We sell belt drives for fans, pumps, compressors and conveyors, and have nothing to offer for motors of about 15 kW. We need a V-belt pulley that fits customers' shafts through the taper bushes they already stock.

1. Power: 16 kW at 1,450 rpm, continuous duty. It must also be safe at 3,400 rpm.
2. Belts: SPA wedge belts on a 140 mm datum diameter, which our speed ratios fix. ISO 4183 asks for grooves 11 mm wide at the datum line, 38 degrees included, at least 13.75 mm deep and 15 mm apart. Our supplier rates one belt at 4.5 kW at this diameter and 1,450 rpm.
3. Bush: size 2517, 44.5 mm long, 85.7 mm across at the wide end, 8 degrees included. Its 1/2 in BSW screws lie along the axis on an 82.6 mm circle, half in the bush and half in the pulley. At 0 and 180 degrees they thread into the pulley and clamp, at 50 N m each. At 90 degrees a screw threads into the bush and pushes against the pulley to release it.
4. Accuracy: groove run-out to the bush seat 0.3 mm at most; datum diameters of any two grooves within 0.4 mm.
5. Balance: G6.3 at 3,400 rpm.
6. Room: no wider than 75 mm, to suit existing guards. Mass 3.8 kg at most, since it often hangs on a motor shaft.
7. Environment: dry, dusty machine rooms. No rust after 12 months boxed in an unheated store.
8. Volume and cost: 3,000 a year at a works cost of €30 or less.
9. Maker: a jobbing foundry with its own machine shop. Tooling may cost €8,000 in all, and the shop can balance only statically, in one plane.

---

**How many belts**

At 4.5 kW a belt, three belts carry 13.5 kW and fall short of 16. Four carry 18 kW. With 10 mm from each face to the nearest groove centre and a 15 mm pitch, four grooves make a pulley 65 mm wide. Five would make it 80 mm, too wide for the guards. So there are four.

I size for what four belts can deliver. 18,000 W / 151.8 rad/s is 119 N m, which at the 70 mm datum radius is a pull of 1,700 N. I take 2,200 N on the tight side and 500 N on the slack side, so the shaft sees about 2,700 N.

**Where the bush sits in the width**

The bush is 44.5 mm long and the rim 65 mm wide, so 20 mm of width needs no hub. There are three ways to use that:

- **Hub over the full width.** This fills the spare 20 mm with iron between the rim and a 79 mm bore. It adds about 0.56 kg and brings the pulley to more than 3.9 kg, over the limit.
- **Hub in the middle, with a 10 mm recess in each face.** The belt load then falls on the centre of the bush, but there are two recesses to turn.
- **Hub flush with one face, with one 20 mm recess in the other.** The recess, its floor and the taper are all turned from one side, in one clamping.

I choose the third, because the cost aim favours one recess. Its price is that the belt load acts 10 mm from the middle of the hub. That gives 2,700 N x 10 mm = 27 N m, which changes the pressure at the ends of the taper by only about 1 N/mm2. The load still falls within the hub's length.

The recess is 106 mm across. Outside it, 5.95 mm of iron remains under the first groove, whose root is at 117.9 mm. Inside it, the screw holes and their countersinks reach a radius of 48.3 mm, so they open on flat floor. The hub is solid out to the rim. With the bore at 86 mm and the groove roots at 118 mm, there is no room for a useful web or spokes.

**Holding the bush without splitting the hub**

The hub is 45 mm long. After a 0.8 mm chamfer at each end, 43.4 mm of taper is left. The three half holes interrupt it, which leaves about 9,800 mm2 of seat.

Each oiled screw at 50 N m pushes with about 50 / (0.15 x 0.0127) = 26.2 kN, so two give 52.5 kN. On a 4 degree half angle with dry friction of 0.14, the pressure is 52,500 / (0.21 x 9,800) = 25.5 N/mm2.

Of the three half holes, the release hole leaves the thinnest wall under a groove root. It reaches a radius of 47.8 mm and the root lies at 58.95 mm, which leaves 11.15 mm. The hoop stress there is about 25.5 x 41.3 / 11.15 = 94 N/mm2. The balance holes described below leave less, 9.6 mm in all beside the last groove's root, and raise it locally to about 25.5 x 40.3 / 9.6 = 107 N/mm2. The threads add a notch effect at the other two half holes. Friction on the taper can hold about 1,400 N m, far more than the belts deliver.

The two threaded half holes run right through the hub. The release hole is plain and 13 mm across, so the 12.7 mm screw passes freely. It is blind, 24 mm deep to its drill point, and the screw pushes on its floor. All three have a countersink of 14 mm as a lead-in.

**Iron from sand, not steel from bar**

Steel would carry the stress easily. But a blank 150 mm across and 68 mm long weighs 9.4 kg, and about 5.8 kg of it would become chips. A casting with a cored recess and bore weighs an estimated 7 kg and loses about two thirds as much.

Grey iron EN-GJL-200 has a nominal 200 N/mm2 of tensile strength, but only about 130 to 150 in a hub cast over 40 mm thick, against the 107 worked out above. If the notches use up that margin, the iron must be a stronger grade. A sand pattern, a core box and simple jigs also suit the tooling money better than a permanent mould. The casting needs draft, fillets and about 3 mm of stock, and is then turned all over.

**Half holes that a drill can make**

A drill or tap that cuts on one side only will wander. So the bore is cored small, well under 68 mm, and the three holes are made in full metal. Boring the taper afterwards opens them into half holes. The order of work follows:

1. Lathe, held on the cast rim: flush face, rim and the two grooves at that end.
2. Mill, from the recess side: spot-face, drill, countersink and tap.
3. Lathe, held on two finished ribs: front face, recess, taper and the other two grooves.
4. Drill press: balance holes, in a jig located by the taper and the release hole.

The rib tops stay flat for the jaws of the second clamping. Before their edges are broken they are 2.1 mm wide on the inner ribs and 3.6 mm on the outer ones. Rechucking should add about 0.02 mm of run-out to the first two grooves, an estimate to be checked on the first batch.

The taper is held to 85.7 +-0.05 mm, which moves the bush by at most 0.36 mm along the axis. Each groove's datum diameter is held to +-0.2 mm, so no two can differ by more than 0.4 mm.

**Balancing out the release hole**

The two threaded holes balance each other, but the release hole has no partner. It removes about 11 g at a radius of 44 mm, or 484 g mm. G6.3 at 3,400 rpm allows 3,400 g x 6.3 / 356 = 60 g mm.

Two holes in the flush face, 10 mm across and 8 mm deep, lie 15 degrees either side of the point opposite. Each removes 5.1 g at 50 mm, and together they leave about 9 g mm. A single hole of that depth would have to be 13.5 mm across and would leave about 2.4 mm to the groove root; the pair leaves about 4 mm. Every pulley is then balanced to 60 g mm on the static stand.

**A finish thin enough for the taper**

Paint 0.05 mm thick would take 0.1 mm off the bore and shift the bush by 0.7 mm. Black phosphate is only a few microns thick, so no fit needs an allowance. It holds the oil that protects the pulley in its box.

**Fitting**

The factory assembles nothing and buys in no parts. The user supplies bush, screws, key and belts, and fits them so:

1. Degrease the taper, grooves, bush and shaft.
2. Put the bush in from the recess side and line up all three holes.
3. Start the oiled screws, seat the key and slide the pulley onto the shaft.
4. Align the pulley and tighten the screws in turn.
5. Fit and tension the belts.

**Check against the brief**

- **16 kW at 1,450 rpm:** not shown yet. The supplier's rating gives 18 kW, but his factors for continuous duty, wrap and belt length must be worked in. If they ask for more than 18 / 16 = 1.125 times the power, the belts must be of a higher rating, as a fifth doesn't fit.
- **Safe at 3,400 rpm:** to be tested. The rim runs at 25.9 m/s, and 7,200 x 25.9² gives only 4.8 N/mm2, but the clamping stress must be worked out with the notch effect of threads and holes, then proved on first castings.
- **Belt grooves:** met; 140 mm datum, 11 mm wide, 38 degrees, 15 mm pitch, and 13.75 mm deep at the least.
- **Bush:** met on size. The first casting is to be tried with the bush and screws that customers will use.
- **Accuracy:** groove diameters met by their limits; 0.3 mm run-out to be tested on a taper mandrel.
- **Balance:** met in one plane, as every pulley is balanced to the 60 g mm allowed; the couple below is open.
- **Width and mass:** met, 65 mm and about 3.4 kg.
- **Rust in store:** to be tested.
- **Dusty rooms:** groove wear is unknown; the belt supplier must be asked.
- **€30 works cost and €8,000 tooling:** not costed. The sand casting, single recess and simple jigs serve both, but the foundry must price them before release.

Three weak spots remain:

- The balance holes lie about 27 mm along the axis from the release hole. That leaves a couple of about 1.7 N m at 3,400 rpm, which a static stand can't show. It must be checked against the bearing spacing of customers' motors; if it is too much, the balance holes must move nearer the release hole.
- Both clamping screws also start with the bush half a turn wrong, and the release hole is then blocked. The fitter must see three whole holes.
- Grey iron is brittle, so the rim must never be hammered.

design.py (build123d, millimetres) builds the pieces and their assembly, and ends with product, the parts list, where each made piece names the folder of its shop programs. Its other words: bodies: what moves as one, the first standing still; order: each copy with the way it comes from, and how far; show: about six seconds of the product at work; stands: false if it is held, hung or bolted down; mounted: what a wall, door or bench holds; spins: how it spins; part_of: the larger machine; yearly: how many are made in a year; spec: the ratings, loads, sizes and flows of such a product; tolerances: datums, sizes and fits that matter, by piece.

FILE: design.py
"""Four-groove SPA V-belt pulley for a taper bush: one grey iron casting, turned all over."""
import math

from build123d import *


# Rim: ISO 4183 grooves for SPA wedge belts
DATUM_D = 140
GROOVES = 4
GROOVE_PITCH = 15
GROOVE_EDGE = 10  # face to the middle of the first groove
GROOVE_WIDTH = 11  # at the datum diameter
GROOVE_ANGLE = 38
GROOVE_RISE = 2.75  # datum line to the rib tops
GROOVE_DEPTH = 13.8
ROOT_R = 1
RIB_R = 0.3
RIM_CHAMFER = 0.5

# Hub: seat of a 2517 taper bush, which goes in from the recess; the half holes lie on that bush's circle and angles
HUB_L = 45
TAPER_D = 85.7  # at the recess floor
TAPER_ANGLE = 8
BORE_CHAMFER = 0.8
HOLE_CIRCLE = 82.6
SCREW_D = 12.7  # 1/2 in BSW
SCREW_PITCH = 25.4 / 12
SCREW_ANGLES = (0, 180)
JACK_D = 13  # plain half hole that the jacking screw bottoms in
JACK_DEPTH = 24
JACK_ANGLE = 90
MOUTH_D = 14  # 90 degree countersink of the three half holes
DRILL_POINT = 118

# Recess
RECESS_D = 106
RECESS_R = 1.2
RECESS_CHAMFER = 1

# Balance: two shallow holes in the flush face make up for the jacking hole
BALANCE_D = 10
BALANCE_DEPTH = 8
BALANCE_CIRCLE = 100  # midway between taper and groove roots
BALANCE_SPREAD = 15
BALANCE_GRADE = 6.3  # ISO 21940-11, in one plane, at TOP_RPM
TOP_RPM = 3400
GRAMS = 3400

# Limits of the working faces
TAPER_LIMIT = 0.05  # plus or minus, on the diameter
TAPER_ANGLE_LIMIT = 0.03  # plus or minus, on the included angle
DATUM_LIMIT = 0.2  # plus or minus, so that no two grooves differ by more than the 0.4 of ISO 4183
GROOVE_ANGLE_LIMIT = 0.5  # plus or minus, on the included angle
RUN_OUT = 0.3  # of the rim, to the taper
WORKING_RA = 3.2

OUTSIDE_D = DATUM_D + 2 * GROOVE_RISE
ROOT_D = OUTSIDE_D - 2 * GROOVE_DEPTH
WIDTH = 2 * GROOVE_EDGE + (GROOVES - 1) * GROOVE_PITCH
GROOVE_PLACES = [GROOVE_EDGE + k * GROOVE_PITCH for k in range(GROOVES)]
RECESS_DEPTH = WIDTH - HUB_L
FLANK_SLOPE = math.tan(math.radians(GROOVE_ANGLE / 2))
TOP_WIDTH = GROOVE_WIDTH + 2 * GROOVE_RISE * FLANK_SLOPE
TAPER_SLOPE = math.tan(math.radians(TAPER_ANGLE / 2))
NARROW_D = TAPER_D - 2 * HUB_L * TAPER_SLOPE
POINT_SLOPE = math.tan(math.radians(DRILL_POINT / 2))
JACK_TIP = JACK_D / 2 / POINT_SLOPE
BALANCE_TIP = BALANCE_D / 2 / POINT_SLOPE
HOLE_ANGLES = (*SCREW_ANGLES, JACK_ANGLE)
BALANCE_ANGLES = [JACK_ANGLE + 180 + side * BALANCE_SPREAD for side in (-1, 1)]
UNBALANCE = round(GRAMS * BALANCE_GRADE / (TOP_RPM * math.pi / 30))  # the most that may be left, in g mm
ON_TAPER = [0, -(TAPER_D + NARROW_D) / 4, RECESS_DEPTH + HUB_L / 2]
ON_FLOOR = [0, -(TAPER_D + RECESS_D) / 4, RECESS_DEPTH]
UPRIGHT = (Align.CENTER, Align.CENTER, Align.MIN)


def circles(part, *diameters):
    return [e for e in part.edges().filter_by(GeomType.CIRCLE) if any(abs(2 * e.radius - d) < 0.01 for d in diameters)]


def hole_place(angle):
    return Rot(0, 0, angle) * Pos(HOLE_CIRCLE / 2, 0, RECESS_DEPTH)


def balance_place(angle):
    return Rot(0, 0, angle) * Pos(BALANCE_CIRCLE / 2, 0, WIDTH) * Rot(180, 0, 0)


def make_pulley():
    """The axis is z; the recessed face lies on z = 0, the flush face on z = WIDTH."""
    with BuildPart() as pulley:
        Cylinder(OUTSIDE_D / 2, WIDTH, align=UPRIGHT)
        chamfer(circles(pulley, OUTSIDE_D), RIM_CHAMFER)

        # Belt grooves
        with BuildSketch(Plane.XZ):
            with Locations(*[(OUTSIDE_D / 2, z) for z in GROOVE_PLACES]):
                Trapezoid(TOP_WIDTH, GROOVE_DEPTH, 90 - GROOVE_ANGLE / 2, rotation=90, align=(Align.CENTER, Align.MIN))
        revolve(axis=Axis.Z, mode=Mode.SUBTRACT)
        fillet(circles(pulley, ROOT_D), ROOT_R)
        fillet([e for e in circles(pulley, OUTSIDE_D) if 2 * RIM_CHAMFER < e.arc_center.Z < WIDTH - 2 * RIM_CHAMFER], RIB_R)

        # Recess
        Cylinder(RECESS_D / 2, RECESS_DEPTH, align=UPRIGHT, mode=Mode.SUBTRACT)
        mouth, floor = sorted(circles(pulley, RECESS_D), key=lambda e: e.arc_center.Z)
        chamfer(mouth, RECESS_CHAMFER)
        fillet(floor, RECESS_R)

        # Taper bore
        with Locations((0, 0, RECESS_DEPTH)):
            Cone(TAPER_D / 2, NARROW_D / 2, HUB_L, align=UPRIGHT, mode=Mode.SUBTRACT)
        chamfer(circles(pulley, TAPER_D, NARROW_D), BORE_CHAMFER)

        # Half threads for the bush's two set screws
        with Locations(*map(hole_place, SCREW_ANGLES)):
            Cylinder(SCREW_D / 2, HUB_L, align=UPRIGHT, mode=Mode.SUBTRACT)

        # Blind half hole for jacking the bush out
        with Locations(hole_place(JACK_ANGLE)):
            Cylinder(JACK_D / 2, JACK_DEPTH, align=UPRIGHT, mode=Mode.SUBTRACT)
            with Locations((0, 0, JACK_DEPTH)):
                Cone(JACK_D / 2, 0, JACK_TIP, align=UPRIGHT, mode=Mode.SUBTRACT)

        # Lead-in for the screws
        with Locations(*map(hole_place, HOLE_ANGLES)):
            Cone(MOUTH_D / 2, 0, MOUTH_D / 2, align=UPRIGHT, mode=Mode.SUBTRACT)

        # Balance holes, opposite the jacking hole
        with Locations(*map(balance_place, BALANCE_ANGLES)):
            Cylinder(BALANCE_D / 2, BALANCE_DEPTH, align=UPRIGHT, mode=Mode.SUBTRACT)
            with Locations((0, 0, BALANCE_DEPTH)):
                Cone(BALANCE_D / 2, 0, BALANCE_TIP, align=UPRIGHT, mode=Mode.SUBTRACT)
    return pulley.part


if __name__ == "__main__":
    assembly = Compound(children=[
        Location((0, 0, OUTSIDE_D / 2), (-90, 0, 0)) * make_pulley(),  # Pulley-1
    ])

product = {
    "name": "Four-groove SPA 140 V-belt pulley for a 2517 taper bush",
    "yearly": 3000,
    "part_of": "V-belt drive",
    "pieces": {
        "Pulley": {
            "folder": "pulley", "material": "cast iron", "finish": "black phosphate",  # grey iron EN-GJL-200
            # Whitworth form, and only the half that lies in the hub
            "threads": [{"male": False, "d": SCREW_D, "pitch": SCREW_PITCH, "from": hole_place(a).position,
                         "to": hole_place(a).position + (0, 0, HUB_L)} for a in SCREW_ANGLES],
        },
    },
    "bodies": {"pulley": ["Pulley-1"]},
    "spins": {"axis": [0, 1, 0], "at": [0, WIDTH / 2, OUTSIDE_D / 2]},  # with the machine's shaft, not freely
    "order": [{"put": ["Pulley-1"]}],
    "show": [{"move": {"spin": 720}, "seconds": 6, "steady": True}],
    "stands": False,
    "mounted": ["Pulley-1"],  # on the machine's shaft, by a taper bush that is sold apart
    "tolerances": {"Pulley": {
        "general": "ISO 2768-mK",
        "datums": [ON_TAPER, ON_FLOOR],  # A: the bush's seat; B: its gauge plane
        "features": [
            # Taper, by a blued 2517 plug gauge
            {"at": ON_TAPER, "size": [-TAPER_LIMIT, TAPER_LIMIT], "angle": [-TAPER_ANGLE_LIMIT, TAPER_ANGLE_LIMIT], "ra": WORKING_RA},
            {"at": ON_FLOOR, "place": 0.1},
            # The eight belt flanks at the datum line, over rollers and with the pulley on a taper mandrel
            *({"at": [DATUM_D / 2, 0, z + side * GROOVE_WIDTH / 2], "size": [-DATUM_LIMIT, DATUM_LIMIT],
               "angle": [-GROOVE_ANGLE_LIMIT, GROOVE_ANGLE_LIMIT], "position": RUN_OUT, "ra": WORKING_RA}
              for z in GROOVE_PLACES for side in (-1, 1)),
            # Rib top and root keep the groove 13.75 to 14 deep
            {"at": [OUTSIDE_D / 2, 0, GROOVE_EDGE + GROOVE_PITCH / 2], "size": [-0.05, 0.15], "position": RUN_OUT},
            {"at": [ROOT_D / 2, 0, GROOVE_EDGE], "size": [-0.2, 0.05]},
            # Half holes
            *({"at": hole_place(a).position + (0, 0, JACK_DEPTH / 2), "d": JACK_D if a == JACK_ANGLE else SCREW_D, "position": 0.3}
              for a in HOLE_ANGLES),
        ],
    }},
    "spec": {
        "size": [OUTSIDE_D, WIDTH, OUTSIDE_D], "grams": GRAMS, "rpm": TOP_RPM,
        "balance": {"grade": BALANCE_GRADE, "planes": 1, "most_g_mm": UNBALANCE},
        "mates": [["Pulley-1", "taper hub 2517", [0, RECESS_DEPTH, OUTSIDE_D / 2], [0, -1, 0]],
                  ["Pulley-1", "V pulley SPA"]],
        # Tight and slack side of the four belts, 120 N m; they bear round the whole wrap, not at two points
        "loads": [{"on": "Pulley-1", "newtons": pull, "way": [1, 0, 0], "at": [0, WIDTH / 2, (OUTSIDE_D + side * DATUM_D) / 2]}
                  for pull, side in ((2200, 1), (500, -1))],
    },
}
